Hand-over after the visit to the catering wholesaler

They want an electric insect killer for their own range: UV light draws flies in and a high voltage kills them. Their buyers are canteens, bakeries and small shops, where it burns all day in a dry room.

**Volume and cost:** 100,000 a year. Factory cost at most 18 euros, packed.

**Where it goes**
- It stands on a shelf or hangs in mid-room, so it must attract and take in flies from both sides.
- At most 450 mm wide, 350 mm high and 115 mm deep, over everything except the cord.
- At most 2.5 kg, as one person hangs it from a ladder.
- It hangs on two chains, one at each end, with 3 mm wire hooks. Each hanging point must take 40 N, as people tug at the unit.

**Lamps and supply**
- Two of the 10 W UV-A tubes they already stock: T8, 26 mm diameter, 330 mm long without pins, G13 caps.
- 230 V, 50 Hz, earthed socket; the plug may go in either way round. At most 30 W, since they print the running cost on the box.

**What it must do**
- Kill house flies, about 7 mm long, and anything larger.
- Staff empty out the dead insects every week, from the front, without tools. The pull must stay under 10 N, or a hanging unit swings away.
- A caretaker renews the tubes once a year with a screwdriver. Without a tool nobody may get at live parts, even while the unit is being emptied.

**Safety**
- IEC 60335-1 and 60335-2-59. A 12 mm test finger pushed with 20 N must not reach live parts.
- The killing part must be dead as soon as the plug is out. They had complaints about shocks from an unplugged unit.

---

**What the limits leave room for**

The tubes set the scale. With 1 mm of air at each end, the lampholder faces stand 332 mm apart, and 10 mm holders make 352 mm from back to back. Upright tubes would break the 350 mm height before any electrics are added. Two tubes end to end need over 660 mm of width. So they lie horizontally, one above the other, 60.5 mm apart.

From the floor up come the tray, the underside of the guards at 40 mm, the grid from 79.5 to 213.5 mm, and the electrics in a housing from 237 to 300 mm. Both faces stay open.

**One grid, in front of the tubes**

A grid on each side of the tubes would treat both faces alike. With the same clearances the body would be 119 mm deep, over the 115 mm limit, and it would double the grid's cost. I use one grid, 17 mm in front of the glass. Flies from the rear must pass the tubes to reach it, for instance through the 34.5 mm between them. Whether enough do stays open.

Neighbouring wires need opposite polarity. Seating 47 wires singly in insulating strips gives 94 wire ends in plastic, where remains can bridge them. Instead I weld two ladders, each with two 3 mm rods. The front one has 23 straight teeth. The rear one has 24 teeth cranked 18.6 mm forward, so that they stand between the straight ones. Eight insulators then carry everything, 19 mm from the nearest tooth.

The teeth are 1.5 mm wire at 6.2 mm pitch, which leaves 4.7 mm of air. Each ladder has 0.25 mm of end play either way, so the gap stays within 4.2 to 5.2 mm. A 7 mm fly bridges that.

The teeth stop 33 mm short of the side plates. With 39 of them it would be 57 mm, and more flies would pass. One more at each end would stand 12 mm from the insulators, where a bluebottle's remains could reach them. Sparks don't set the limit: the lamp leads are 25 mm away, and the guards already stand 17 mm from the rods.

**High voltage without stored charge**

A capacitor multiplier is light and cheap, but it keeps its charge after unplugging. A leakage transformer, 2,000 V and 5 mA, stores none on the grid. It weighs 270 g, which the mass limit allows.

Each insulator is 14 mm high, with a hollow skirt that ends 1.8 mm clear of the earthed side plate. The surface path runs over the dome, down and up the skirt and down the stem: about 7 + 6 + 1 + 6 + 1.5 + 7.5 = 29 mm. Glass-filled flame-retardant PBT holds the screw and the rod.

**Keeping within 30 W**

Iron chokes for tubes this small typically waste about 4 W each: 20 + 8 + 4 W for the transformer makes 32 W. An electronic ballast runs both tubes in series, and the whole unit takes about 26 W. The price is that one failed tube darkens both. The rocker switch breaks live and neutral, because the plug is reversible.

**Keeping fingers out, above and below**

Each guard has 32 uprights of 1.8 mm wire at 10.6 mm pitch, so the openings are 8.8 mm wide. The uprights turn inward at the foot, because a hand can come from below once the tray is out. The two guards' toe wires lie 2.2 mm apart.

The longest span is 88 mm. The wire's full bending strength is 355 MPa × 1.8³/6 = 345 N mm. An upright folds at 8 × 345/88, about 31 N, if both ends are held, and at 5.8 × 345/88, about 23 N, at the worst place if one end turns freely. Both exceed 20 N, as long as the neighbouring uprights hold the middle cross wire, which has no other support.

The guard's top sits behind the housing's lower edge, with a rib behind it. Its 2.5 mm low bar lies in hooks on the end frames, and an aluminium tie bar backs it. Two clips with M3 screws hold each guard, so it comes off only with a screwdriver. Front and rear guards are the same.

**A tray that stays in but pulls easily**

The tray's runners drop behind a lip 1.2 mm high. Tray and ends weigh about 1.5 N, and half of that climbs the lip. At a friction of 0.5 on a 45 degree face, the pull is 0.75 × tan(45° + 27°) + 0.4, about 2.7 N. A 60 degree face would lock once friction passed 0.58, which dry plastic can reach.

**Housing and ends**

A folded housing in 0.8 mm steel would weigh about 440 g and need added rails and screw points. An aluminium extrusion with a 1.5 mm skin weighs about 330 g and brings its grooves and screw ports with it. The gear plate slides into those grooves, and the end frames shut it in.

The end frames are flame-retardant ABS with 2 mm walls. Hooks, tray grooves, vents and hanging eyes all lie along the mould's draw, so no slides are needed. A hanging eye has 2 × 2.5 × 3 = 15 mm² of section, and 40 N gives 2.7 MPa of tension. The frame's 2 mm top wall is flat for 54 mm under it. Alone, with 10 mm of its depth helping, it would take 40 × 54/8 = 270 N mm, or about 40 MPa, which is near its strength. So two ribs run from under the eye to the bosses of the housing screws. At 27 degrees each pulls with 20/sin 27°, about 44 N. Over the eye's 3 mm of depth, where a rib is 1.2 mm thick, that is 12 MPa.

The gear plate looks down on the tubes all day, so it is a UV-stabilised, flame-retardant polycarbonate. The side plates are bright galvanised steel, which reflects light and carries the earth. They are flat, so one blank serves both ends.

**Processes at 100,000 a year**

- Housing, tray and tie bars are extruded and sawn, which asks for even walls and open screw ports. Housing and tray are powder coated.
- End frames, gear plate, tray ends and insulators are injection moulded, with draft and cored bosses.
- Side plates, clips and brackets are stamped. Holes keep clear of edges and bends.
- Guards and ladders are cut and bent from drawn wire, resistance welded and then zinc plated.
- The ballast board is etched, populated and tested.

Bought: tubes, holders, transformer, switch, terminals, cord with plug, strain-relief bush, grommets, lugs, spring washers and screws.

**Order of assembly**

1. Weld the guards and ladders. Fit holders, insulators and grommets to the side plates, and screw these into the end frames. The left frame also takes the terminal block and the cord.
2. Fit ballast, transformer, terminal strips and clip brackets to the gear plate, and slide it into the housing, which already has its earth stud. Snap in the switch.
3. Screw on the left frame, then the tie bars, with a spring washer under each of their screws.
4. Stand both ladders in the left insulators, connect the grid leads, guide the rods into the right insulators and screw on that frame, again with spring washers at the tie bars.
5. Turn in the tubes from the rear, fit the guards and clips, and slide in the tray.

**Check against the brief**

- **Size:** met. 400 mm wide over the cord bush, 307.5 mm high over the eyes, 103.2 mm deep over the rocker and the earth screw's head.
- **Standing on a shelf:** to be tested. The feet are flat over 81 mm, so at a 10 degree tilt it falls only if its centre of mass lies above 40.5/tan 10° = 230 mm. I estimate 190 mm with the tray out.
- **Mass:** to be weighed once the guard switches and narrower guards are drawn in. Without them I estimate 2.1 kg, or about 2.2 kg with cord and leads. Guards with 6 mm openings, for instance, would take 22 more uprights of 4.8 g, about 0.1 kg, and the guard switches come on top.
- **Hanging, 40 N:** to be tested. The 3 mm hooks fit the 4.5 mm eyes. The eye sees 2.7 MPa of tension and its two ribs 12 MPa, and the two housing screws at that end take 44 N each, along the ribs. When the unit just hangs, an eye carries about 11 N and its ribs 3.4 MPa, but for years, so the test has to cover creep too.
- **Both sides:** to be tested with live flies, as the grid stands at the front. If too few from the rear reach it, tubes and grid must be rearranged.
- **Stocked tubes, reversible plug:** met, with 332 mm between holders for 330 mm tubes, and a double-pole switch. With the plug reversed, though, the 1 A fuse sits in the neutral, so an earth fault relies on the building's breaker.
- **Power:** to be tested; I estimate 26 W.
- **7 mm flies and larger:** to be tested. A 7 mm fly bridges the gap, which is at most 5.2 mm, and insects up to 8.8 mm across pass the guard. But 33 mm at each end of the grid has no teeth, so some can fly past, and a moth longer than 19 mm can still lie from the last tooth to an insulator. With every tolerance at its limit, a gap could shrink to about 3.4 mm and its neighbour grow to about 6 mm.
- **Emptying under 10 N:** to be tested. I estimate 1.6 to 6.5 N, depending on friction. The tray is wide and short, and binds if pulled far off centre. It also has 1.5 mm of upward play, which it needs to clear the lip. Insects longer than 8.8 mm can lie across the guards' feet, above the tray, and openings narrower than 7 mm could hold back house flies too. How remains get past the feet has to be worked out with the new guards.
- **Guards off only with a tool, tubes renewed with a screwdriver:** met, two screws per guard. There is no interlock, and the lampholders can stay live with a tube missing, so the unit must be unplugged first. A forgotten plug leaves 2,000 V bare, so safety for the caretaker is missed: a double-pole switch behind each guard must cut the mains when it comes off. That adds cost and needs room. A guard goes in upward, then inward, and drops into its hooks. Where it can press a plunger on that way has to be worked out, and how to keep a finger or a wire from pressing it through the openings.
- **Test finger, 20 N:** to be tested. The finger could wedge two uprights apart at mid-span, or the toe wires from below. The foot of one upright alone would bend at 345/38, about 9 N at its tip, so it relies on the toe wire to share the push. Slantwise beside the end frame the opening is 10.3 mm, but that way ends at the side plate. A small child's finger can pass the 8.8 mm openings and reach the grid, so the unit belongs out of children's reach. A small shop can't ensure that, so safety for children is missed and the openings must be narrower. Trials with child-sized probes and live flies have to set the width, which may shut out large insects.
- **Grid dead when unplugged:** met, no capacitor on it.
- **IEC 60335:** to be tested. The screws press the tie bars onto the earthed side plates through the plastic end frames, which can creep and loosen that contact. A spring washer under each of these screws takes up the creep: it can open by about its own 0.8 mm, and the plastic it presses on is only 2.5 mm thick. Ballast and transformer shed about 6 W all day in a closed housing above the tubes, so their temperatures have to be measured.
- **18 euros:** not costed. The single grid, the extrusions, the slide-free end frames, and the guards and side plates that are each one design used twice all serve it.

**What comes next**

The model below has neither the guard switches nor the narrower guards yet. Release waits for both, for every test still open above and for the costing.

1. Test hanging and earthing, and work out the guard switches and draw them in.
2. Ask the wholesaler how large an insect must get in, run the trials for the openings, and draw in the narrower guards.

design.py (build123d, millimetres) builds the pieces and their assembly, and ends with product, the parts list, where each made piece names the folder of its shop programs. Its other words: bodies: what moves as one, the first standing still; joins: how the copies of a body hold; joints: a tree, each at 0 in the pose drawn; holds_by: the pair that keeps a setting, or hand, or load; stops: copies that meet at the end of a range; followers: pushed along until they touch; cables: drawn only; order: each copy with the way it comes from, and how far; show: about six seconds of the product at work; comes_out: pulls right out; yearly: how many are made in a year; spec: the ratings, loads, sizes and flows of such a product; turn: leaves its place by turning. Part 1 of 2:

FILE: design.py
"""Two-tube UV insect killer: 230 V, 2 x 10 W, 2000 V grid."""
from math import radians, sqrt, tan

from build123d import *


# Whole product
HALF = 174  # centre to the rim of an end frame
DEPTH, HEIGHT = 94, 300
WALL, DRAFT, RIB, RIB_DRAFT = 2, 1, 1.6, 0.5  # mouldings; RIB at its root
PILOT, HARD_PILOT, CLEAR, BOSS = 2.3, 2.5, 3.3, 7  # for 2.9 tapping screws; HARD_PILOT in PC and filled PBT
SIDES = (-1, 1)

# Housing
HOUSING_Z, SHOULDER_R, SKIN = 237, 20, 1.5
FLUTE_Z, FLUTE_R, FLUTE_DEPTH = (243, 246, 249, 274.5, 277.5, 280.5, 283.5), 1.2, 0.5
PORT_Y, PORT_Z, PORT_WALL, PORT_SLIT = 20, 290, 1.3, 1.5  # screw ports
EARTH_X, EARTH_Z = -155, 266  # M4 earth stud through the rear wall
GEAR_Z, GEAR_PLAY, GEAR_END_PLAY, LIP, LIP_REACH = 246.5, 0.4, 1.4, 1.3, 4  # grooves for the gear plate
SWITCH_X, SWITCH_Z, SWITCH_HOLE, BEZEL, ROCKER, ROCK = -150.5, 258, (22, 14), (26, 17.5), (20, 12), 16
TAB_PITCH = (9, 7)  # the switch's four 4.8 tabs

# End frames; depths count outward from the rim
PROUD = 0.5
FRAME_Y, FRAME_TOP = DEPTH / 2 + PROUD, HEIGHT + PROUD
CAP_Z, CAP_DEEP, WAIST_DEEP, FRAME_R = 245, 24, 21.5, 19
FOOT_Z, FOOT_DEEP, FOOT_R = 34, 22, 13
HEEL_R, HEEL_THICK = 7, 3  # squarer corners at the foot's rim widen the stance
VENTS, VENT_Z, VENT_PITCH, VENT_Y, VENT, VENT_FLOOR = 16, 46, 12.4, 42, (4.5, 3), 7
EYE_D, EYE_HOLE, EYE_THICK = 9.5, 4.5, 3
EYE_Z = FRAME_TOP + EYE_HOLE / 2
WELL_D, WELL_FLOOR = 6.6, 2.5  # screw wells
SPRING = (3.1, 6.2, 0.8)  # washers under the tie bars' screws: bore, rim, and thickness when pressed flat
EYE_RIB_Y, EYE_RIB = 1.5, 1.8  # ribs from under the eye to the housing bosses: upper end, and upright thickness
DUCT_Y, SILL_Z = 29, 39.5  # walls of the wiring duct behind the side plate
CORD_Z, CORD_D = 269, 6
BUSH_HOLE, BUSH_FLATS = 12.7, 11.5  # double-D hole of a strain-relief bush
BLOCK, BLOCK_FEET, POLE_PITCH, POLE_Z = (18, 30, 13), 38, 10, 7  # mains terminal block
BLOCK_SEAT, BLOCK_Z = 7, 276  # it sits in the left frame, screws and fuse toward the open side
BLOCK_POSTS = [(s * BLOCK_FEET / 2, BLOCK_Z) for s in SIDES]

# Side plates, lamps
PLATE_X, PLATE_T, PLATE_Y, PLATE_Z = 176, 0.61, 30, (41, 260)
SEAT = PLATE_X + PLATE_T - HALF
PLATE_SCREWS = [(s * 22, z) for s in SIDES for z in (48, 254)]
EAR, STUD, STUD_HOLE = 6, (11, 254), 4.3  # ears behind the tie bars and the earth stud
TUBE_Y, TUBE_Z, TUBE_D, TUBE_LENGTH, TUBE_CAP = 12, (112.5, 173), 26, 330, 11
PIN_D, PIN_LENGTH, PIN_PITCH = 2.4, 7, 12.7  # G13 cap
HOLDER_T, HOLDER_W, HOLDER_BASE = 10, 27, 17  # G13 holders, their faces 332 apart
PEG_HOLE, PEG_PITCH = 4.5, 18  # snap pegs of the holders
GROMMET_Y, GROMMET_HOLE = -13, 8

SET_DOWN = 0.3  # crossing wires sink into each other as they are welded

# Grid
ROD_D, ROD_Y, GRID_Z, ROD_SPAN, ROD_LENGTH = 3, (-20.5, 2), 146.5, 127, 334
TOOTH_D, TOOTH_PITCH, TEETH, TOOTH_TIP, CRANK, CRANK_R = 1.5, 6.2, 47, 3.5, (3.5, 11), 2.5
ROD_Z = [GRID_Z + s * ROD_SPAN / 2 for s in SIDES]
TOOTH_X = [(i - (TEETH - 1) / 2) * TOOTH_PITCH for i in range(TEETH)]
TOOTH_Y = ROD_Y[0] + (ROD_D + TOOTH_D) / 2 - SET_DOWN
TOOTH_LENGTH = ROD_SPAN + 2 * TOOTH_TIP
INSULATOR_D, INSULATOR_H, INSULATOR_TIP, ROD_PLAY, ROD_END_PLAY = 11.5, 14, 6.2, 0.2, 0.25
SKIRT_Z, SKIRT_RING = (1.8, 7.5), (2.9, 4.6)  # a hollow skirt, clear of the plate, gives 29 mm of creepage
FUNNEL_D, FUNNEL_DEEP, ROD_CHAMFER, INSULATOR_HOLE = 5.2, 1.2, 0.5, 3.1  # lead-ins, and a close hole that centres the insulator
LUG_X, LUG_T, LUG_LENGTH = 159, 0.6, 13

# Guards
WIRE, UPRIGHTS, PITCH, GUARD_Y, BEND_R = 1.8, 32, 10.6, 40, 3
LEG_Z, BAR_Z, MIDDLE_Z, OVERHANG = 40, 65, 152, 2
TOE_Y, TOE_GAP = 2, 1  # the two guards all but meet underneath, so that no finger can wedge them apart
TOP_Z, BACKING_Z, BACKING_PLAY = 240, 237.5, 0.5  # top wire behind the housing's lip, and the rib that backs it
BAR_D, BAR_LENGTH = 2.5, 2 * HALF - 1
CROSSING = WIRE - SET_DOWN
CROSS_LENGTH = (UPRIGHTS - 1) * PITCH + 2 * OVERHANG
BAR_Y = GUARD_Y - (WIRE + BAR_D) / 2 + SET_DOWN
HOOK, HOOK_REACH, HOOK_RISE, HOOK_PLAY, GUIDE = 1.5, 5, 2.2, 0.2, 27
TIE, TIE_Z, TIE_PLAY, TIE_PORT = (4.7, 8), 67, 0.3, 2.5  # TIE_PORT: behind the bar's outer face
TIE_Y = BAR_Y - BAR_D / 2 - TIE_PLAY - TIE_PORT
CLIP_X, CLIP_Z, CLIP, CLIP_T, CLIP_LIP, CLIP_HOLE = 13 * PITCH, 228, (20, 9), 1.9, 6, 3.4
BRACKET_T, BRACKET_W, BRACKET_PAD, BRACKET_TOP, BRACKET_FOOT, BRACKET_Y = 1.52, 9, (14, 9), 239, 26, 28
COLLAR_TAP, COLLAR_H, BRACKET_PLAY = 3, 1.3, 0.2  # the bracket's drawn M3 collar, and its play between two ribs
BOND_Y = 18.5  # each guard's earth stud, in the foot of its left bracket
BRACKET_HOLES = [(GUARD_Y - WIRE / 2 - y, d) for y, d in ((BRACKET_Y, CLEAR), (BOND_Y, STUD_HOLE))]

# Tray
TRAY_HALF, TRAY_Z, TRAY_H, TRAY_TOP, TRAY_BASE, TRAY_SKIN = 169.3, 5.5, 11, 46.5, 44, 1.2
TRAY_PORT = (42, 5)
END_WALL, END_DEEP, END_RISE, TRAY_PLAY = 1.6, 4.2, 1, 0.3
END_R, END_LEAD = 2.5, (2.8, 9)  # the tray end's corners, and its taper: depth at the tip, and length
RUNNER_T, RUNNER_REACH, RUNNER_Y, RUNNER_Z = 2, 4, 40, 16.5
CATCH_H, CATCH_LAND, CATCH_ANGLE, MOUTH, TRAY_TILT = 1.2, 1, 45, 8, 1  # the runner drops behind a lip in a flared mouth
GROOVE_Z = (RUNNER_Z - RUNNER_T / 2, RUNNER_Z + RUNNER_T / 2 + CATCH_H + TRAY_PLAY)
LEDGE_RIB_Y, LEDGE_RIB_H = 14, 2.5  # two ribs on the ledge over the runner

POST_H = 9
DECK_Z = GEAR_Z + WALL + POST_H
BOARD, BOARD_X, BOARD_T, BOARD_HOLES = (150, 60), -20, 1.6, (140, 50)
MAINS_PADS = {"live": (-70, -14), "neutral": (-70, 14), "earth": (-42, 22)}
LAMP_PADS = [[(70, s * (2.5 + 5 * k)) for k in range(4)] for s in SIDES]  # left end, right end: two pins of each tube
TRANSFORMER_X, TRANSFORMER_FEET = 105, 64
STRIP, STRIP_X, STRIP_Y, WAYS, WAY_PITCH = (16, 32, 11), 154, 24, 5, 6  # a push-in terminal strip in each mouth of the housing
BOARD_POSTS = [(BOARD_X + a * BOARD_HOLES[0] / 2, b * BOARD_HOLES[1] / 2) for a in SIDES for b in SIDES]
TRANSFORMER_POSTS = [(TRANSFORMER_X + s * TRANSFORMER_FEET / 2, 0) for s in SIDES]
LEAD_HOLES, BOND_HOLE = [(LUG_X, ROD_Y[0]), (-LUG_X, ROD_Y[1])], (-104, BOND_Y)
PLUG_AT = (-295, 25, 18)

LOW, HIGH = (Align.CENTER, Align.CENTER, Align.MIN), (Align.CENTER, Align.CENTER, Align.MAX)
OUTER = Plane((CAP_DEEP, 0, 0), x_dir=(0, -1, 0), z_dir=(-1, 0, 0))  # an end frame's outer face, looking in


def housing_section():
    """The extruded section, in y and z, from the lower edge up."""
    high = HEIGHT - HOUSING_Z
    with BuildSketch() as section:
        for inset, mode in ((0, Mode.ADD), (SKIN, Mode.SUBTRACT)):
            RectangleRounded(DEPTH - 2 * inset, 2 * (high - inset), SHOULDER_R - inset, mode=mode)
        split(bisect_by=Plane.XZ, keep=Keep.BOTTOM)
        fillet(section.vertices().group_by(Axis.Y)[0], 0.5)
        for z in FLUTE_Z:
            y = DEPTH / 2 - SHOULDER_R + sqrt(SHOULDER_R**2 - max(z - HEIGHT + SHOULDER_R, 0) ** 2)
            with Locations([(s * (y + FLUTE_R - FLUTE_DEPTH), z - HOUSING_Z) for s in SIDES]):
                Circle(FLUTE_R, mode=Mode.SUBTRACT)
        lips = (GEAR_Z - LIP / 2, GEAR_Z + WALL + GEAR_PLAY + LIP / 2)
        with Locations([(s * (DEPTH / 2 - SKIN - LIP_REACH / 2 + 0.5), z - HOUSING_Z) for s in SIDES for z in lips]):
            RectangleRounded(LIP_REACH + 1, LIP, 0.4)
        with Locations([(s * PORT_Y, PORT_Z - HOUSING_Z) for s in SIDES]):
            Rectangle(SKIN, HEIGHT - PORT_Z - SKIN / 2, align=(Align.CENTER, Align.MIN))
            Circle(PILOT / 2 + PORT_WALL)
            Circle(PILOT / 2, mode=Mode.SUBTRACT)
            Rectangle(PORT_SLIT, 2 * PILOT, align=(Align.CENTER, Align.MAX), mode=Mode.SUBTRACT)
    return section.sketch


def make_housing():
    with BuildPart() as housing:
        with BuildSketch(Plane.YZ):
            add(housing_section())
        extrude(amount=HALF, both=True)
        with BuildSketch(Plane.XZ.offset(DEPTH / 2)):
            with Locations((SWITCH_X, SWITCH_Z - HOUSING_Z)):
                SlotOverall(*SWITCH_HOLE)
        extrude(amount=-2 * SKIN, mode=Mode.SUBTRACT)
        with Locations(Plane.XZ.offset(-DEPTH / 2) * Pos(EARTH_X, EARTH_Z - HOUSING_Z)):
            Cylinder(STUD_HOLE / 2, SKIN, align=LOW, mode=Mode.SUBTRACT)
    return housing.part


def frame_body(inset):
    """Foot, waist and cap of an end frame as one solid: the outside, or the room within the wall."""
    foot_step = Plane((0, 0, FOOT_Z - inset), z_dir=(tan(radians(2 * DRAFT)), 0, 1))
    cap_step = Plane((0, 0, CAP_Z + inset), z_dir=(-tan(radians(2 * DRAFT)), 0, 1))
    levels = ((FOOT_DEEP, FOOT_R + 1, FOOT_R, [(foot_step, Keep.BOTTOM)]),
              (WAIST_DEEP, SHOULDER_R + PROUD, FRAME_R, [(foot_step, Keep.TOP), (cap_step, Keep.BOTTOM)]),
              (CAP_DEEP, SHOULDER_R + PROUD, FRAME_R, [(cap_step, Keep.TOP)]))
    parts = []
    for deep, corner, edge, steps in levels:
        with BuildPart() as level:
            with BuildSketch(Plane.YZ):
                with Locations((0, FRAME_TOP / 2)):
                    RectangleRounded(2 * (FRAME_Y - inset), FRAME_TOP - 2 * inset, corner - inset)
            extrude(amount=deep - inset, taper=DRAFT)
            fillet(level.faces().sort_by(Axis.X)[-1].edges(), edge - inset)
            for plane, keep in steps:
                split(bisect_by=plane, keep=keep)
        parts.append(level.part)
    return parts[0] + parts[1:]


def frame_openings(cord):
    """Vents, screw wells and the cord's hole, all sunk from the outside."""
    with BuildPart() as vent:
        with BuildSketch():
            Rectangle(*VENT)
        extrude(amount=CAP_DEEP - VENT_FLOOR, taper=DRAFT)
    with BuildPart() as openings:
        with Locations(OUTER):
            with Locations([(s * VENT_Y, VENT_Z + i * VENT_PITCH) for s in SIDES for i in range(VENTS)]):
                add(vent.part)
        for y, z, seat in ((PORT_Y, PORT_Z, 0), (TIE_Y, TIE_Z, SEAT)):
            with Locations(Plane.YZ.offset(seat)):
                with Locations((-y, z), (y, z)):
                    Cylinder(CLEAR / 2, WELL_FLOOR, align=LOW)
                    with Locations((0, 0, WELL_FLOOR)):
                        Cone(WELL_D / 2, WELL_D / 2 + CAP_DEEP * tan(radians(RIB_DRAFT)), CAP_DEEP, align=LOW)
        if cord:
            with BuildSketch(OUTER):
                with Locations((0, CORD_Z)):
                    Circle(BUSH_HOLE / 2)
                    Rectangle(BUSH_FLATS, 2 * BUSH_HOLE, mode=Mode.INTERSECT)
            extrude(amount=WALL)
    return openings.part


def tray_groove(deep, rib=0):
    """The runner's groove, or with rib the ledges round it: a stop at the rear; in front a lip, which a pull of 3 N rides over, and the mouth."""
    (floor, roof), foot = GROOVE_Z, -RUNNER_Y - TRAY_PLAY
    crest = foot - CATCH_H / tan(radians(CATCH_ANGLE))
    front, middle = -FRAME_Y - 1, (floor + roof) / 2
    lip = [(foot, floor - rib)] if rib else [(crest - CATCH_LAND, floor + CATCH_H), (crest, floor + CATCH_H), (foot, floor)]
    corners = [(RUNNER_Y + rib, floor - rib), (RUNNER_Y + rib, roof + rib), (foot, roof + rib), (front, middle + MOUTH / 2 + rib), (front, middle - MOUTH / 2 - rib), *lip]
    with BuildPart() as groove:
        with BuildSketch():
            Polygon(*corners, align=None)
        extrude(amount=deep, taper=RIB_DRAFT)
    return Plane.YZ * (groove.part.mirror(Plane.XY.offset(deep / 2)) if rib else groove.part)


def frame_room(cord):
    """The room inside an end frame, less its ribs and bosses."""
    hook_y, hook_z = BAR_Y + BAR_D / 2 + HOOK_PLAY + HOOK, BAR_Z - BAR_D / 2 - WALL
    with BuildPart() as room:
        add(frame_body(WALL))
        add(tray_groove(CAP_DEEP, RIB - 0.2) - tray_groove(CAP_DEEP), mode=Mode.SUBTRACT)
        with BuildSketch(OUTER):  # up to the rim: ribs on the ledge, sill, stops for the gear plate, guides for the low bars, housing bosses
            with Locations([(s * LEDGE_RIB_Y, GROOVE_Z[1] + RIB / 2) for s in SIDES]):
                Rectangle(RIB, LEDGE_RIB_H, align=(Align.CENTER, Align.MIN))
            with Locations((0, SILL_Z)):
                Rectangle(2 * FRAME_Y, RIB)
            with Locations([(s * FRAME_Y, GEAR_Z + WALL / 2) for s in SIDES]):
                Rectangle(2 * (FRAME_Y - DUCT_Y - 4), RIB)
            with Locations([(s * BAR_Y, hook_z + WALL / 2) for s in SIDES]):
                Rectangle(RIB, GUIDE, align=(Align.CENTER, Align.MIN))
            with Locations((-PORT_Y, PORT_Z), (PORT_Y, PORT_Z)):
                Circle(WELL_D / 2 + WALL)
        extrude(amount=CAP_DEEP, taper=RIB_DRAFT, mode=Mode.SUBTRACT)
        with BuildSketch(OUTER):  # up to the rim: ribs that carry the hanging eye's pull to the housing bosses
            roof = FRAME_TOP - WALL / 2
            Polygon((EYE_RIB_Y, roof - EYE_RIB / 2), (PORT_Y, PORT_Z - EYE_RIB / 2),
                    (PORT_Y, PORT_Z + EYE_RIB / 2), (EYE_RIB_Y, roof + EYE_RIB / 2), align=None)
            mirror(about=Plane.YZ)
        extrude(amount=CAP_DEEP, taper=RIB_DRAFT, mode=Mode.SUBTRACT)
        with BuildSketch(OUTER):  # up to the side plate: duct walls and bosses
            with Locations([(s * DUCT_Y, (SILL_Z + GEAR_Z + 1) / 2) for s in SIDES]):
                Rectangle(RIB, GEAR_Z + 1 - SILL_Z)
            with Locations(PLATE_SCREWS):
                Circle(BOSS / 2)
                Circle(PILOT / 2 - 0.2, mode=Mode.SUBTRACT)
        extrude(amount=CAP_DEEP - SEAT, taper=RIB_DRAFT, mode=Mode.SUBTRACT)
        with BuildSketch(OUTER):  # seats of the tie bars
            with Locations([(s * (DUCT_Y + hook_y) / 2, TIE_Z) for s in SIDES]):
                Rectangle(hook_y - DUCT_Y + 0.5, 2 * (TIE_Z - hook_z) + 0.5)
        extrude(amount=CAP_DEEP - SEAT, taper=RIB_DRAFT, mode=Mode.SUBTRACT)
        if cord:
            with BuildSketch(OUTER):  # posts of the terminal block
                with Locations(BLOCK_POSTS):
                    Circle(BOSS / 2 - 0.4)
                    Circle(PILOT / 2 - 0.15, mode=Mode.SUBTRACT)
            extrude(amount=CAP_DEEP - BLOCK_SEAT, taper=RIB_DRAFT, mode=Mode.SUBTRACT)
        add(tray_groove(RUNNER_REACH + TRAY_PLAY))  # through the front wall
    return room.part


def frame_outside():
    with BuildPart() as outside:
        with BuildSketch(Plane.YZ):  # hanging eye
            with Locations((0, EYE_Z)):
                Circle(EYE_D / 2)
                Circle(EYE_HOLE / 2, mode=Mode.SUBTRACT)
        extrude(amount=EYE_THICK)
        with BuildSketch(Plane.YZ):  # heels
            RectangleRounded(2 * FRAME_Y, 2 * FOOT_R, HEEL_R, align=(Align.CENTER, Align.MIN))
        extrude(amount=HEEL_THICK, taper=DRAFT)
        add(frame_body(0))
    return outside.part


def make_end_frame_right(cord=False):
    front, floor = BAR_Y + BAR_D / 2 + HOOK_PLAY, BAR_Z - BAR_D / 2
    back = BAR_Y - BAR_D / 2 + HOOK_PLAY
    with BuildPart() as frame:
        add(frame_outside())
        add(frame_room(cord), mode=Mode.SUBTRACT)
        with BuildSketch(OUTER.offset(CAP_DEEP - SEAT)):  # hooks for the guards' low bars
            Polygon((back, floor - WALL), (front + HOOK, floor - WALL), (front + HOOK, floor + HOOK_RISE),
                    (front, floor + HOOK_RISE), (front, floor), (back, floor), align=None)
            mirror(about=Plane.YZ)
        extrude(amount=SEAT + HOOK_REACH, taper=RIB_DRAFT)
        add(frame_openings(cord), mode=Mode.SUBTRACT)
    return frame.part


def make_end_frame_left():
    return mirror(make_end_frame_right(cord=True), about=Plane.YZ)


def side_plate_outline():
    """Corners as (y, z, radius)."""
    ear = TIE_Y + EAR / 2
    half = [(PLATE_Y, PLATE_Z[0], 2), (PLATE_Y, TIE_Z - EAR / 2, 1), (ear, TIE_Z - EAR / 2, 2),
            (ear, TIE_Z + EAR / 2, 2), (PLATE_Y, TIE_Z + EAR / 2, 1), (PLATE_Y, PLATE_Z[1], 2)]
    return half + [(-y, z, r) for y, z, r in reversed(half)]


def side_plate_holes():
    """Holes as (y, z, diameter)."""
    return ([(y, z, CLEAR) for y, z in (*PLATE_SCREWS, (-TIE_Y, TIE_Z), (TIE_Y, TIE_Z))] + [(y, z, INSULATOR_HOLE) for y in ROD_Y for z in ROD_Z]
            + [(*STUD, STUD_HOLE)] + [(GROMMET_Y, z, GROMMET_HOLE) for z in TUBE_Z]
            + [(TUBE_Y + s * PEG_PITCH / 2, z, PEG_HOLE) for s in SIDES for z in TUBE_Z])


def rounded(corners):
    """A face through (u, v, radius) corners."""
    with BuildSketch() as face:
        Polygon(*[c[:2] for c in corners], align=None)
        for u, v, r in corners:
            if r:
                fillet(face.vertices().sort_by_distance((u, v, 0))[0], r)
    return face.sketch


def make_side_plate():
    with BuildPart() as plate:
        with BuildSketch():
            add(rounded(side_plate_outline()))
            for y, z, d in side_plate_holes():
                with Locations((y, z)):
                    Circle(d / 2, mode=Mode.SUBTRACT)
        extrude(amount=PLATE_T / 2, both=True)
    return plate.part

def make_gear_plate():
    length, drop = 2 * HALF - GEAR_END_PLAY, GEAR_Z - BRACKET_TOP
    posts = BOARD_POSTS + TRANSFORMER_POSTS
    with BuildPart() as plate:
        with BuildSketch():
            RectangleRounded(length, DEPTH - 2 * (SKIN + GEAR_PLAY), 1)
            with Locations(*LEAD_HOLES, BOND_HOLE):
                Circle(2.5, mode=Mode.SUBTRACT)
            with Locations((0, STRIP_Y)), GridLocations(2 * STRIP_X, PEG_PITCH, 2, 2):
                Circle(PEG_HOLE / 2, mode=Mode.SUBTRACT)
        extrude(amount=WALL)
        with BuildSketch(Plane.XY.offset(WALL)):
            with Locations(posts):
                Circle(BOSS / 2)
        extrude(amount=POST_H, taper=DRAFT)
        with Locations([(x, y, WALL + POST_H) for x, y in posts]):
            Cone(HARD_PILOT / 2 - 0.1, HARD_PILOT / 2, POST_H + 0.5, align=HIGH, mode=Mode.SUBTRACT)
        with BuildSketch():  # stiffening ribs
            with Locations([(0, s * y) for s in SIDES for y in (10, BRACKET_Y)]):
                Rectangle(length, 1.2)
        extrude(amount=-3)
        with BuildSketch():  # ribs that keep the guards' tops from being pushed toward the grid, and the brackets from turning
            with Locations([(0, s * (GUARD_Y - CROSSING - BACKING_PLAY - (WIRE + RIB) / 2)) for s in SIDES]):
                Rectangle(2 * (CLIP_X - BRACKET_W), RIB)
            with GridLocations(2 * CLIP_X, 2 * BRACKET_Y + BOSS, 2, 2), GridLocations(BRACKET_W + 2 * BRACKET_PLAY + RIB, 0, 2, 1):
                Rectangle(RIB, BOSS + 2)
        extrude(amount=BACKING_Z - GEAR_Z, taper=RIB_DRAFT)
        with BuildSketch():  # bosses for the clip brackets
            with GridLocations(2 * CLIP_X, 2 * BRACKET_Y, 2, 2):
                Circle(BOSS / 2)
        extrude(amount=-drop, taper=DRAFT)
        with Locations((0, 0, WALL)):
            with GridLocations(2 * CLIP_X, 2 * BRACKET_Y, 2, 2):
                Cylinder(HARD_PILOT / 2, WALL + drop, align=HIGH, mode=Mode.SUBTRACT)
    return plate.part


def tie_bar_section():
    """About its screw port, which opens toward the grid."""
    with BuildSketch() as section:
        with Locations((-TIE_PORT, 0)):
            RectangleRounded(*TIE, 1.5, align=(Align.MIN, Align.CENTER))
        Circle(PILOT / 2, mode=Mode.SUBTRACT)
        Rectangle(TIE[0], PORT_SLIT, align=(Align.MIN, Align.CENTER), mode=Mode.SUBTRACT)
    return section.sketch


def make_tie_bar():
    with BuildPart() as bar:
        with BuildSketch(Plane.YZ):
            add(tie_bar_section())
        extrude(amount=PLATE_X, both=True)
    return bar.part


def tray_outline(inset=0):
    lean = (TRAY_TOP - TRAY_BASE) / TRAY_H
    low, high = TRAY_BASE + lean * inset - inset, TRAY_TOP - inset
    return [(low, inset, 2.5 - inset), (high, TRAY_H, 0), (-high, TRAY_H, 0), (-low, inset, 2.5 - inset)]


def tray_section():
    with BuildSketch() as section:
        add(rounded(tray_outline()))
        add(rounded(tray_outline(TRAY_SKIN)), mode=Mode.SUBTRACT)
        fillet(section.vertices().group_by(Axis.Y)[-1], 0.4)
        for s in SIDES:
            with Locations((s * TRAY_PORT[0], TRAY_PORT[1])):
                Circle(PILOT / 2 + PORT_WALL)
                Circle(PILOT / 2, mode=Mode.SUBTRACT)
                with Locations((-s * PILOT, 0)):
                    Rectangle(2 * PILOT, PORT_SLIT, mode=Mode.SUBTRACT)
    return section.sketch

def make_tray():
    with BuildPart() as tray:
        with BuildSketch(Plane.YZ):
            add(tray_section())
        extrude(amount=TRAY_HALF, both=True)
    return tray.part


def make_tray_end():
    high, tip = TRAY_H + END_RISE, END_DEEP + RUNNER_REACH
    upward = (Align.CENTER, Align.MIN)
    with BuildPart() as end:
        with BuildSketch(Plane.YZ):
            RectangleRounded(DEPTH, high, END_R, align=upward)
        extrude(amount=END_DEEP)
        with BuildSketch(Plane.YZ.offset(END_WALL)):  # pocket for the screws' heads; its rim guides the tray between the frames
            with Locations((0, TRAY_SKIN)):
                RectangleRounded(DEPTH - 2 * TRAY_SKIN, high - TRAY_SKIN - RUNNER_T, END_R - TRAY_SKIN, align=upward)
        extrude(amount=END_DEEP, mode=Mode.SUBTRACT)
        with BuildSketch(Plane.YZ.offset(END_DEEP)):  # runner
            with Locations((0, RUNNER_Z - TRAY_Z)):
                RectangleRounded(2 * RUNNER_Y, RUNNER_T, 0.6)
        extrude(amount=RUNNER_REACH, taper=DRAFT)
        with BuildSketch():  # tapers that lead it in between the frames
            Polygon((END_LEAD[0], DEPTH / 2), (tip, DEPTH / 2 - END_LEAD[1]), (tip, DEPTH / 2), align=None)
            mirror(about=Plane.XZ)
        extrude(amount=high, dir=(0, 0, 1), mode=Mode.SUBTRACT)
        with BuildSketch(Plane.YZ):  # tongue that lies on the tray's floor
            with Locations((0, TRAY_SKIN + 0.1)):
                Rectangle(2 * (TRAY_PORT[0] - 4), END_WALL, align=(Align.CENTER, Align.MIN))
        extrude(amount=-3)
        with BuildSketch(Plane.YZ):
            with Locations([(s * TRAY_PORT[0], TRAY_PORT[1]) for s in SIDES]):
                Circle(CLEAR / 2)
        extrude(amount=END_WALL, mode=Mode.SUBTRACT)
    return end.part


def make_insulator():
    r, socket = INSULATOR_D / 2, PLATE_X - ROD_LENGTH / 2 - ROD_END_PLAY
    (hem, crown), (stem, hollow), bore = SKIRT_Z, SKIRT_RING, (ROD_D + ROD_PLAY) / 2
    lean = (crown - hem) * tan(radians(DRAFT))
    with BuildPart() as insulator:
        with BuildSketch(Plane.XZ):
            with BuildLine():
                Polyline((INSULATOR_TIP / 2, INSULATOR_H), (FUNNEL_D / 2, INSULATOR_H), (bore, INSULATOR_H - FUNNEL_DEEP), (bore, socket), (0, socket),
                         (0, 0), (stem, 0), (stem + lean, crown), (hollow - lean, crown), (hollow, hem), (r - lean, hem), (r, crown))
                TangentArc((r, crown), (INSULATOR_TIP / 2, INSULATOR_H), tangent=(-tan(radians(DRAFT)), 1))
            make_face()
        revolve(axis=Axis.Z)
        Cylinder(HARD_PILOT / 2, 6.5, align=LOW, mode=Mode.SUBTRACT)
    return insulator.part


def straight_wire(d, length):
    with BuildPart() as wire:
        Cylinder(d / 2, length)
    return wire.part


def bent_wire(d, points, radius):
    with BuildPart() as wire:
        with BuildLine() as path:
            FilletPolyline(*points, radius=radius)
        with BuildSketch(Plane(points[0], z_dir=Vector(points[1]) - Vector(points[0]))):
            Circle(d / 2)
        sweep(path=path.wire())
    return wire.part


UPRIGHT_PATH = [(0, 0, TOP_Z + OVERHANG - LEG_Z), (0, 0, 0), (0, GUARD_Y - TOE_GAP / 2, 0)]
CRANK_Y = ROD_Y[1] + ROD_Y[0] - 2 * TOOTH_Y
CRANK_TOP = [(0, CRANK_Y, TOOTH_LENGTH / 2), (0, CRANK_Y, ROD_SPAN / 2 - CRANK[0]), (0, 0, ROD_SPAN / 2 - CRANK[1])]
CRANKED_PATH = CRANK_TOP + [(x, y, -z) for x, y, z in reversed(CRANK_TOP)]


def make_guard_upright():
    return bent_wire(WIRE, UPRIGHT_PATH, BEND_R)


def make_guard_cross_wire():
    return straight_wire(WIRE, CROSS_LENGTH)


def make_guard_low_bar():
    return straight_wire(BAR_D, BAR_LENGTH)


def make_grid_rod():
    with BuildPart() as rod:
        Cylinder(ROD_D / 2, ROD_LENGTH)
        chamfer(rod.edges().filter_by(GeomType.CIRCLE), ROD_CHAMFER)
    return rod.part


def make_straight_tooth():
    return straight_wire(TOOTH_D, TOOTH_LENGTH)


def make_cranked_tooth():
    return bent_wire(TOOTH_D, CRANKED_PATH, CRANK_R)


def make_guard_clip():
    """Its outer face on z = 0, the lips turned up."""
    (length, wide), t = CLIP, CLIP_T
    with BuildPart() as clip:
        with BuildSketch(Plane.YZ):
            add(rounded([(length / 2, 0, 2 * t), (length / 2, CLIP_LIP, 0), (length / 2 - t, CLIP_LIP, 0), (length / 2 - t, t, t),
                         (t - length / 2, t, t), (t - length / 2, CLIP_LIP, 0), (-length / 2, CLIP_LIP, 0), (-length / 2, 0, 2 * t)]))
        extrude(amount=wide / 2, both=True)
        Hole(CLIP_HOLE / 2, t)
    return clip.part


def make_clip_bracket():
    """The face that the guard lies on is z = 0, the tapped collar is at the origin, and the foot turns up."""
    rise, t = BRACKET_TOP - CLIP_Z, BRACKET_T
    with BuildPart() as bracket:
        with BuildSketch(Plane.YZ):
            add(rounded([(0, 0, 0), (rise, 0, 2 * t), (rise, BRACKET_FOOT, 0), (rise - t, BRACKET_FOOT, 0), (rise - t, t, t), (0, t, 0)]))
        extrude(amount=BRACKET_W / 2, both=True)
        with BuildSketch():
            Rectangle(*BRACKET_PAD)
        extrude(amount=t)
        Cylinder((COLLAR_TAP + t) / 2, t + COLLAR_H, align=LOW)
        Hole(COLLAR_TAP / 2, t + COLLAR_H)
        for along, d in BRACKET_HOLES:
            with Locations(Plane.XZ.offset(-rise) * Pos(0, along)):
                Hole(d / 2, t)
    return bracket.part


def make_ballast_board():
    with BuildPart() as board:
        with BuildSketch():
            Rectangle(*BOARD)
            with GridLocations(*BOARD_HOLES, 2, 2):
                Circle(3.2 / 2, mode=Mode.SUBTRACT)
        extrude(amount=BOARD_T)
    return board.part


# Bought parts

def make_uv_tube():
    with BuildPart() as glass:
        Cylinder(TUBE_D / 2, TUBE_LENGTH - 2 * TUBE_CAP)
        fillet(glass.edges().filter_by(GeomType.CIRCLE), 1.5)
    return glass.part


def make_tube_cap():
    with BuildPart() as cap:
        Cylinder(TUBE_D / 2 - 1, TUBE_CAP, align=HIGH)
        with GridLocations(PIN_PITCH, 0, 2, 1):
            Cylinder(PIN_D / 2, PIN_LENGTH, align=LOW)
    return cap.part


def snap_pegs(sheet):
    """Two split pegs under z = 0, their barbs behind a sheet of that thickness."""
    with BuildPart() as pegs:
        with GridLocations(0, PEG_PITCH, 1, 2):
            Cylinder(PEG_HOLE / 2 - 0.05, sheet, align=HIGH)
            with Locations((0, 0, -sheet)):
                Cone(PEG_HOLE / 2 - 0.6, PEG_HOLE / 2 + 0.35, 3, align=HIGH)
            Box(1.4, 2 * PEG_HOLE, sheet + 3, align=HIGH, mode=Mode.SUBTRACT)
    return pegs.part


def make_lampholder():
    """G13: its back on z = 0, the tube's axis along z, the slot toward +y."""
    track = PIN_D + 0.1
    with BuildPart() as holder:
        with BuildSketch():
            Circle(HOLDER_W / 2)
            Rectangle(HOLDER_W, HOLDER_BASE, align=(Align.CENTER, Align.MAX))
        extrude(amount=HOLDER_T)
        with BuildSketch(Plane.XY.offset(HOLDER_T)):
            Circle((PIN_PITCH + track) / 2)
            Circle((PIN_PITCH - track) / 2, mode=Mode.SUBTRACT)
            with Locations((0, -PIN_PITCH / 2)):
                Rectangle(track + 0.3, HOLDER_W, align=(Align.CENTER, Align.MIN))
        extrude(amount=-PIN_LENGTH, mode=Mode.SUBTRACT)
        with Locations((0, 0, HOLDER_T - PIN_LENGTH)):  # humps of the spring contacts, either side of each pin
            with GridLocations(PIN_PITCH + 2.2, 2.9, 2, 2):
                Cylinder(0.6, PIN_LENGTH - 1, align=LOW)
        with Locations((0, -HOLDER_BASE, HOLDER_T / 2)):  # recess with the two push-in terminals
            Box(HOLDER_W - 3, 6, HOLDER_T - 2.5, mode=Mode.SUBTRACT)
        add(snap_pegs(PLATE_T))
    return holder.part


def make_switch():
    """The panel's face on z = 0."""
    with BuildPart() as case:
        with BuildSketch():
            Ellipse(BEZEL[0] / 2, BEZEL[1] / 2)
        with BuildSketch(Plane.XY.offset(2)):
            Ellipse(BEZEL[0] / 2 - 1.5, BEZEL[1] / 2 - 1.5)
        loft()
        with BuildSketch():
            SlotOverall(SWITCH_HOLE[0] - 0.1, SWITCH_HOLE[1] - 0.1)
        extrude(amount=-15)
        with BuildSketch(Plane.XZ):  # barbs
            x = SWITCH_HOLE[0] / 2
            Polygon((x - 1, -SKIN), (x - 1, -8), (x + 0.4, -SKIN), align=None)
            mirror(about=Plane.YZ)
        extrude(amount=1.5, both=True)
        with BuildSketch(Plane.XY.offset(2)):
            Ellipse(ROCKER[0] / 2 + 0.4, ROCKER[1] / 2 + 0.3)
        extrude(amount=-6, mode=Mode.SUBTRACT)
        with Locations((0, 0, -15)), GridLocations(*TAB_PITCH, 2, 2):
            Box(4.8, 0.8, 7, align=HIGH)
    return case.part


def make_rocker():
    with BuildPart() as rocker:
        with BuildSketch(Plane.XY.offset(-1)):
            Ellipse(ROCKER[0] / 2 - 0.3, ROCKER[1] / 2)
        extrude(amount=5)
        with Locations((0, 0, 42.6)):
            Cylinder(40, 2 * ROCKER[1], rotation=(90, 0, 0), mode=Mode.SUBTRACT)
    return rocker.part


def make_transformer():  # EI 48 core on bent feet
    with BuildPart() as transformer:
        Box(TRANSFORMER_FEET + 10, 10, 1, align=LOW)
        with Locations((0, 0, 1)):
            Box(48, 40, 16, align=LOW)
        with Locations((0, 0, 9)):
            Box(26, 30, 32)
        with GridLocations(TRANSFORMER_FEET, 0, 2, 1):
            Hole(CLEAR / 2, 1)
    return transformer.part


def make_terminal_block():
    with BuildPart() as block:
        Box(*BLOCK, align=LOW)
        Box(BOSS + 2, BLOCK_FEET + BOSS + 2, WALL, align=LOW)
        with GridLocations(0, BLOCK_FEET, 1, 2):
            Hole(CLEAR / 2, WALL)
        with Locations((0, 0, BLOCK[2])):
            with GridLocations(BLOCK[0] / 2, POLE_PITCH, 2, 3):
                Hole(2, 3)
    return block.part


def make_terminal_strip():
    with BuildPart() as strip:
        Box(*STRIP, align=LOW)
        with Locations((0, 0, STRIP[2] / 2)), GridLocations(STRIP[0], WAY_PITCH, 2, WAYS):  # entries, each for two leads
            Box(4, 2.5, 5, mode=Mode.SUBTRACT)
        add(snap_pegs(WALL))
    return strip.part


def make_lug(bore):
    with BuildPart() as lug:
        Cylinder(bore / 2 + 1.6, LUG_T, align=LOW)
        Box(3, LUG_LENGTH, LUG_T, align=(Align.CENTER, Align.MIN, Align.MIN))
        with Locations((0, LUG_LENGTH - 2.5, 1.5)):
            Cylinder(1.5, 5, rotation=(90, 0, 0))
        Hole(bore / 2, LUG_T)
    return lug.part


def make_grommet():
    with BuildPart() as grommet:
        Cylinder(GROMMET_HOLE / 2, PLATE_T)
        with Locations([(0, 0, s * (PLATE_T + 1.5) / 2) for s in SIDES]):
            Cylinder(GROMMET_HOLE / 2 + 1.5, 1.5)
        Hole(2.5, 3)
    return grommet.part


def make_cord_bush():
    with BuildPart() as bush:
        Cone(BUSH_HOLE / 2 + 1.5, BUSH_HOLE / 2, 4, align=LOW)
        Cylinder(BUSH_HOLE / 2 - 0.05, WALL, align=HIGH)
        with Locations((0, 0, -WALL)):
            Cone(BUSH_HOLE / 2 - 0.8, BUSH_HOLE / 2 + 0.4, 5, align=HIGH)
        with GridLocations(0, BUSH_FLATS - 0.1 + BUSH_HOLE, 1, 2):
            Box(BUSH_HOLE, BUSH_HOLE, WALL + 5, align=HIGH, mode=Mode.SUBTRACT)
        Hole(CORD_D / 2 - 0.2, 8)
    return bush.part


def make_plug():  # CEE 7/7
    with BuildPart() as plug:
        Cylinder(PLUG_AT[2], 18, align=HIGH)
        Cone(PLUG_AT[2] - 3, 5, 32, align=LOW)
        with Locations((-9.5, 0, -18), (9.5, 0, -18)):
            Cylinder(2.4, 19, align=HIGH)
    return plug.part


def screw(d, length, head, high, point=0):
    """Pan head with a cross recess."""
    with BuildPart() as part:
        Cylinder(head / 2, high, align=LOW)
        fillet(part.edges().sort_by(Axis.Z)[-1], high / 2)
        Cylinder(d / 2, length - point, align=HIGH)
        if point:
            with Locations((0, 0, -length)):
                Cone(0.3, d / 2, point, align=LOW)
        with Locations((0, 0, high)):
            for turn in (0, 90):
                Box(d, d / 4, high / 2, rotation=(0, 0, turn), align=HIGH, mode=Mode.SUBTRACT)
    return part.part


def make_nut():
    with BuildPart() as nut:
        with BuildSketch():
            RegularPolygon(7 / 2, 6, major_radius=False)
            Circle(4 / 2, mode=Mode.SUBTRACT)
        extrude(amount=3.2)
    return nut.part


def make_spring_washer():
    """Pressed flat."""
    bore, rim, thick = SPRING
    with BuildPart() as washer:
        with BuildSketch():
            Circle(rim / 2)
            Circle(bore / 2, mode=Mode.SUBTRACT)
        extrude(amount=thick)
    return washer.part


def facing(x, y, z, way):
    """At a point, with the piece's z along +x or -x and its y along +y."""
    return Pos(x, y, z) * Rot(0, way * 90, 0)


FACES = [Rot(0, 0, 0), Rot(0, 0, 180)]  # front and rear
ALONG_X = Rot(0, 90, 0)
PLATE_MID, PLATE_BACK = PLATE_X + PLATE_T / 2, PLATE_X + PLATE_T
UPRIGHT_X = [(i - (UPRIGHTS - 1) / 2) * PITCH for i in range(UPRIGHTS)]
CROSS_AT = [(CROSSING - GUARD_Y, TOP_Z), (CROSSING - GUARD_Y, MIDDLE_Z), (-TOE_Y, LEG_Z + CROSSING)]
CLIPS = [face * Pos(s * CLIP_X, -GUARD_Y, CLIP_Z) for face in FACES for s in SIDES]
STUDS = ([(facing(s * PLATE_BACK, *STUD, s) * Rot(0, 0, 180), PLATE_T) for s in SIDES]  # the lug's place, and the sheet under it
         + [(Pos(-CLIP_X, s * BOND_Y, BRACKET_TOP) * Rot(0, 0, -90), BRACKET_T) for s in SIDES])
EARTH_AT = Pos(EARTH_X, DEPTH / 2 - SKIN, EARTH_Z) * Rot(90, 0, 90)
SWITCH_AT = Pos(SWITCH_X, -DEPTH / 2, SWITCH_Z) * Rot(90, 0, 0)

if __name__ == "__main__":
    side_plate, insulator, holder, grommet = make_side_plate(), make_insulator(), make_lampholder(), make_grommet()
    upright, cross_wire, low_bar, tie_bar = make_guard_upright(), make_guard_cross_wire(), make_guard_low_bar(), make_tie_bar()
    rod, straight, cranked = make_grid_rod(), make_straight_tooth(), make_cranked_tooth()
    clip, bracket, tray_end, tube, cap = make_guard_clip(), make_clip_bracket(), make_tray_end(), make_uv_tube(), make_tube_cap()
    grid_lug, earth_lug, nut, strip = make_lug(ROD_D + 0.1), make_lug(STUD_HOLE), make_nut(), make_terminal_strip()
    short, medium, long = (screw(2.9, length, 5.5, 2.4, 2.3) for length in (6.5, 9.5, 13))
    m3, m4, stud = screw(3, 8, 5.6, 2.4), screw(4, 8, 8, 3.1), screw(4, 6, 8, 3.1)
    spring_washer = make_spring_washer()
    assembly = Compound(children=[
        Pos(0, 0, HOUSING_Z) * make_housing(),  # Housing-1
        Pos(-HALF, 0, 0) * make_end_frame_left(),  # End frame left-1
        Pos(HALF, 0, 0) * make_end_frame_right(),  # End frame right-1
        Pos(0, 0, GEAR_Z) * make_gear_plate(),  # Gear plate-1
        *[face * Pos(0, -TIE_Y, TIE_Z) * tie_bar for face in FACES],  # Tie bar
        *[Plane.YZ.offset(s * PLATE_MID).location * side_plate for s in SIDES],  # Side plate
        *[facing(s * PLATE_X, y, z, -s) * insulator for s in SIDES for y in ROD_Y for z in ROD_Z],  # Insulator
        *[facing(s * PLATE_X, TUBE_Y, z, -s) * holder for s in SIDES for z in TUBE_Z],  # Lampholder
        *[facing(s * PLATE_MID, GROMMET_Y, z, s) * grommet for s in SIDES for z in TUBE_Z],  # Grommet
        *[Pos(0, TUBE_Y, z) * ALONG_X * tube for z in TUBE_Z],  # UV tube
        *[facing(s * TUBE_LENGTH / 2, TUBE_Y, z, s) * cap for z in TUBE_Z for s in SIDES],  # Tube cap
        *[Pos(0, y, z) * ALONG_X * rod for y in ROD_Y for z in ROD_Z],  # Grid rod
        *[Pos(x, TOOTH_Y, GRID_Z) * straight for x in TOOTH_X[1::2]],  # Straight tooth
        *[Pos(x, TOOTH_Y, GRID_Z) * cranked for x in TOOTH_X[::2]],  # Cranked tooth
        *[facing(x, y, ROD_Z[1], -s) * Rot(0, 0, -s * 90) * grid_lug for s, (x, y) in zip((1, -1), LEAD_HOLES)],  # Grid lug
        *[face * Pos(x, -GUARD_Y, LEG_Z) * upright for face in FACES for x in UPRIGHT_X],  # Guard upright
        *[face * Pos(0, y, z) * ALONG_X * cross_wire for face in FACES for y, z in CROSS_AT],  # Guard cross wire
        *[face * Pos(0, -BAR_Y, BAR_Z) * ALONG_X * low_bar for face in FACES],  # Guard low bar
        *[at * Pos(0, -WIRE / 2 - CLIP_T, 0) * Rot(-90, 0, 90) * clip for at in CLIPS],  # Guard clip
        *[at * Pos(0, WIRE / 2, 0) * Rot(-90, 0, 180) * bracket for at in CLIPS],  # Clip bracket
        *[at * Pos(0, -WIRE / 2 - CLIP_T, 0) * Rot(90, 0, 0) * m3 for at in CLIPS],  # Clip screw
        *[face * Pos(s * CLIP_X, -BRACKET_Y, BRACKET_TOP - BRACKET_T) * Rot(180, 0, 0) * medium for face in FACES for s in SIDES],  # Bracket screw
        Pos(0, 0, TRAY_Z) * make_tray(),  # Tray-1
        *[face * Pos(TRAY_HALF, 0, TRAY_Z) * tray_end for face in FACES],  # Tray end
        *[facing(s * (TRAY_HALF + END_WALL), k * TRAY_PORT[0], TRAY_Z + TRAY_PORT[1], s) * medium for s in (1, -1) for k in SIDES],  # Tray screw
        SWITCH_AT * make_switch(),  # Switch-1
        SWITCH_AT * Pos(0, 0, 1) * Rot(0, ROCK / 2, 0) * make_rocker(),  # Switch rocker-1
        Pos(BOARD_X, 0, DECK_Z) * make_ballast_board(),  # Ballast board-1
        Pos(TRANSFORMER_X, 0, DECK_Z) * make_transformer(),  # Transformer-1
        *[Pos(s * STRIP_X, STRIP_Y, GEAR_Z + WALL) * strip for s in SIDES],  # Terminal strip

        *[Pos(x, y, DECK_Z + t) * medium for posts, t in ((BOARD_POSTS, BOARD_T), (TRANSFORMER_POSTS, 1)) for x, y in posts],  # Gear screw
        facing(-HALF - BLOCK_SEAT, 0, BLOCK_Z, 1) * make_terminal_block(),  # Terminal block-1
        *[facing(WALL - HALF - BLOCK_SEAT, y, z, 1) * medium for y, z in BLOCK_POSTS],  # Block screw
        *[facing(s * PLATE_X, y, z, -s) * medium for s in SIDES for y, z in PLATE_SCREWS],  # Plate screw
        *[facing(s * PLATE_BACK, y, z, s) * short for s in SIDES for y in ROD_Y for z in ROD_Z],  # Insulator screw
        *[facing(s * (HALF + seat + WELL_FLOOR), k * y, z, s) * long for s in SIDES for y, z, seat in ((PORT_Y, PORT_Z, 0), (TIE_Y, TIE_Z, SEAT + SPRING[2])) for k in SIDES],  # Frame screw
        *[facing(s * (HALF + SEAT + WELL_FLOOR), k * TIE_Y, TIE_Z, s) * spring_washer for s in SIDES for k in SIDES],  # Spring washer
        *[at * Pos(0, 0, -t) * Rot(180, 0, 0) * stud for at, t in STUDS],  # Stud screw
        *[at * Pos(0, 0, LUG_T) * nut for at, _ in STUDS],  # Earth nut
        *[at * earth_lug for at, _ in STUDS],  # Earth lug
        EARTH_AT * Pos(0, 0, -SKIN) * Rot(180, 0, 0) * m4,  # Earth screw-1
        EARTH_AT * earth_lug,  # Earth lug-5
        EARTH_AT * Pos(0, 0, LUG_T) * nut,  # Earth nut-5
        facing(-HALF - CAP_DEEP, 0, CORD_Z, -1) * make_cord_bush(),  # Cord bush-1
        Pos(*PLUG_AT) * Rot(90, 0, 0) * make_plug(),  # Plug-1
    ])


def copies(name, first, last):
    return [f"{name}-{i}" for i in range(first, last + 1)]


def put(names, way=None, travel=30, **more):
    return {"put": names, **({"from": way, "travel": travel} if way else {}), **more}


def guard(k):
    """Copies of the front (0) or rear (1) guard: uprights, then top, middle and toe wire and low bar."""
    return copies("Guard upright", UPRIGHTS * k + 1, UPRIGHTS * (k + 1)), copies("Guard cross wire", 3 * k + 1, 3 * k + 3) + [f"Guard low bar-{k + 1}"]


def guard_steps(k, inward):
    uprights, wires = guard(k)
    return [put(uprights), put(wires, [0, inward, 1], 10)]


def stud_steps(n, head, nut):
    return [put([f"Stud screw-{n}"], head), put([f"Earth lug-{n}"], nut), put([f"Earth nut-{n}"], nut)]


def end_steps(k, s, frame, *more):
    inward, outward = [-s, 0, 0], [s, 0, 0]
    plate = [put([f"Side plate-{k + 1}"]), put(copies("Grommet", 2 * k + 1, 2 * k + 2), inward), put(copies("Lampholder", 2 * k + 1, 2 * k + 2), inward),
             put(copies("Insulator", 4 * k + 1, 4 * k + 4), inward), put(copies("Insulator screw", 4 * k + 1, 4 * k + 4), outward),
             *stud_steps(k + 1, inward, outward)]
    return [{"group": f"plate {k + 1}", "steps": plate},
            {"group": frame, "steps": [put([f"{frame}-1"]), put([f"@plate {k + 1}"], inward), put(copies("Plate screw", 4 * k + 1, 4 * k + 4), inward), *more]}]


def lead(d, colour, *points):
    return {"d": d, "finish": f"{colour} plastic", "through": [["frame", list(at), list(way)] for at, way in points]}


def pad(at):
    return (BOARD_X + at[0], at[1], DECK_Z + BOARD_T), DOWN

def pole(k, s):
    """Live (0), neutral (1) or earth (2) of the terminal block, on the cord's side, above (1), or below (-1)."""
    return (POLE_Z - HALF - BLOCK_SEAT, (k - 1) * POLE_PITCH, BLOCK_Z + s * BLOCK[0] / 2), DOWN


def entry(s, k, side, heading):
    """Earth (0) or a lamp way of the left (-1) or right (1) strip, on its outer (1) or inner (-1) side."""
    return (s * (STRIP_X + side * STRIP[0] / 2), STRIP_Y + (k - (WAYS - 1) / 2) * WAY_PITCH, GEAR_Z + WALL + STRIP[2] / 2), (heading, 0, 0)


def tab(k, s, heading):
    """Live (0) or neutral (1) tab of the switch, on the supply's side (-1) or the load's (1)."""
    return (SWITCH_X + s * TAB_PITCH[0] / 2, 22 - DEPTH / 2, SWITCH_Z + SIDES[k] * TAB_PITCH[1] / 2), heading


def mains_leads():
    """From the cord through the block and both poles of the switch to the board and the transformer."""
    sheath = ((-HALF - 15, 0, CORD_Z), RIGHT)
    primary = [((TRANSFORMER_X - 13, s * 6, COIL_Z), RIGHT) for s in SIDES]
    return [
        lead(CORD_D, "black", ((PLUG_AT[0], PLUG_AT[1] - 32, PLUG_AT[2]), FRONT), ((-290, -35, 60), UP), ((-262, -8, 200), (1, 0, 3)), ((-222, 0, CORD_Z - 8), (3, 0, 2)),
             ((-HALF - CAP_DEEP - 4, 0, CORD_Z), RIGHT), sheath),
        *[lead(2.2, colour, sheath, ((-185, (k - 1) * 6, 280), UP), ((-179, (k - 1) * POLE_PITCH, 292), RIGHT), pole(k, 1)) for k, colour in enumerate(("brown", "blue", "green"))],
        *[lead(2.2, colour, pole(k, -1), ((-165, 6 * k - 13, 257 + 5 * k), RIGHT), tab(k, -1, FRONT)) for k, colour in enumerate(("brown", "blue"))],
        lead(2.2, "brown", tab(0, 1, REAR), ((-125, -17, 257), RIGHT), ((-100, -14, 268), RIGHT), pad(MAINS_PADS["live"])),
        lead(2.2, "blue", tab(1, 1, REAR), ((-125, 0, 266), (1, 1, 0)), ((-100, 12, 269), RIGHT), pad(MAINS_PADS["neutral"])),
        lead(1.6, "brown", tab(0, 1, REAR), ((-125, -21, 260), RIGHT), ((-100, -33, 267), RIGHT), ((60, -33, 267), RIGHT), primary[0]),
        lead(1.6, "blue", tab(1, 1, REAR), ((-125, -21, 267), RIGHT), ((-100, -33, 271), RIGHT), ((55, -33, 271), RIGHT), ((75, -5, COIL_Z + 4), REAR), primary[1])]


def earth_leads():
    """From the block to the left plate and the strips; from these to the housing, the guards, the right plate and the filter."""
    housing = (EARTH_X - LUG_LENGTH, DEPTH / 2 - SKIN - 1.5, EARTH_Z)
    plates = [(s * (PLATE_BACK + 1.5), STUD[0] - LUG_LENGTH, STUD[1]) for s in SIDES]
    guards = [(LUG_LENGTH - CLIP_X, s * BOND_Y, BRACKET_TOP + 1.5) for s in SIDES]
    return [lead(2.2, "green", *points) for points in (
        (pole(2, -1), ((-180, 3, 263.5), FRONT), ((-180, -7, 259), DOWN), (plates[0], REAR)),
        (pole(2, -1), entry(-1, 0, 1, 1)),
        ((housing, LEFT), ((-170, 32, 267), FRONT), ((-167, 16, 264), FRONT), entry(-1, 0, 1, 1)),
        (entry(-1, 0, -1, 1), ((-112, BOND_Y, 256), RIGHT), ((*BOND_HOLE, GEAR_Z + WALL), DOWN), ((*BOND_HOLE, GEAR_Z), DOWN), (guards[1], LEFT)),
        ((guards[1], RIGHT), ((-114, 0, guards[0][2]), FRONT), (guards[0], LEFT)),
        (entry(-1, 0, -1, 1), ((-100, 34, 251), RIGHT), ((115, 34, 251), RIGHT), entry(1, 0, -1, 1)),
        (entry(1, 0, -1, -1), ((130, 26, 266), LEFT), ((100, 34, 275), LEFT), ((-45, 34, 275), LEFT), pad(MAINS_PADS["earth"])),
        (entry(1, 0, 1, 1), ((176, 3, 264), (1, -1, 0)), ((180, -7, 259), DOWN), (plates[1], REAR)))]


def grid_leads():
    """Silicone leads, rated 10 kV, from the secondary to the upper rod of each ladder; their receptacles pass the gear plate's holes."""
    ways = [[((148, -8, 270), (1, -1, -1))], [((138, -24, 276), FRONT), ((110, -38, 253), LEFT), ((-100, -38, 252), LEFT), ((-130, -8, 251), (-1, 1, 0)), ((-152, 2, 254), LEFT)]]
    return [lead(3, "red", ((TRANSFORMER_X + 13, -s * 6, COIL_Z), RIGHT), *way, ((x, y, GEAR_Z + WALL), DOWN), ((x, y, GEAR_Z), DOWN),
                 ((x + s * 1.5, y, ROD_Z[1] + LUG_LENGTH), DOWN)) for s, way, (x, y) in zip(SIDES, ways, LEAD_HOLES)]


def lamp_leads():
    """From each holder's two terminals through its grommet and up the duct to the strip, and from the strip to the board."""
    leads = []
    for s, pads in zip(SIDES, LAMP_PADS):
        for k, at in enumerate(pads):
            z, pin, x = TUBE_Z[k // 2], SIDES[k % 2], s * (PLATE_X + 12 - 4 * (k // 2))
            outer, inner, lane = entry(s, k + 1, 1, -s), entry(s, k + 1, -1, -s), 32 + 2 * k
            leads.append(lead(1.6, "white", ((s * (PLATE_X - 7), TUBE_Y - HOLDER_BASE + 3, z + pin * 8), FRONT),
                              ((s * (PLATE_X - 3), GROMMET_Y, z + pin), (s, 0, 0)), ((s * (PLATE_X + 3), GROMMET_Y, z + pin), (s, 0, 0)),
                              ((x, GROMMET_Y + pin, z + 15), UP), ((x, 15 + pin, PLATE_Z[1] - 5), UP), ((s * PLATE_X, outer[0][1], PLATE_Z[1] + 3), (-s, 0, 0)), outer))
            leads.append(lead(1.6, "white", inner, ((s * 115, lane, 262), (-s, 0, 0)), ((BOARD_X + at[0] + s * 15, lane, 264), (-s, 0, 0)),
                              ((BOARD_X + at[0] + 3, 26, 272 - s * 3), FRONT), pad(at)))
    return leads


UP, DOWN, LEFT, RIGHT, FRONT, REAR = (0, 0, 1), (0, 0, -1), (-1, 0, 0), (1, 0, 0), (0, -1, 0), (0, 1, 0)
COIL_Z = DECK_Z + 21
LADDERS = [(copies("Grid rod", 1, 2), copies("Straight tooth", 1, TEETH // 2)), (copies("Grid rod", 3, 4), copies("Cranked tooth", 1, TEETH // 2 + 1))]
TUBES = [[f"UV tube-{k + 1}", *copies("Tube cap", 2 * k + 1, 2 * k + 2)] for k in (0, 1)]
TRAY_CATCH = ["Tray end-1", "End frame right-1"]
TUBE = "UV-A fluorescent lamp T8 G13 10 W, 26 x 330"
SWITCH = "oval snap-in double-pole rocker switch 250 V 6 A"

product = {
    "name": "Two-tube UV insect killer",
    "yearly": 100000,
    "pieces": {
        "Housing": {"folder": "housing", "material": "aluminium 6063-T6", "finish": "#c9c4b2 paint"},
        "End frame left": {"folder": "end_frame_left", "material": "ABS V0", "finish": "#15151c plastic"},
        "End frame right": {"folder": "end_frame_right", "material": "ABS V0", "finish": "#15151c plastic"},
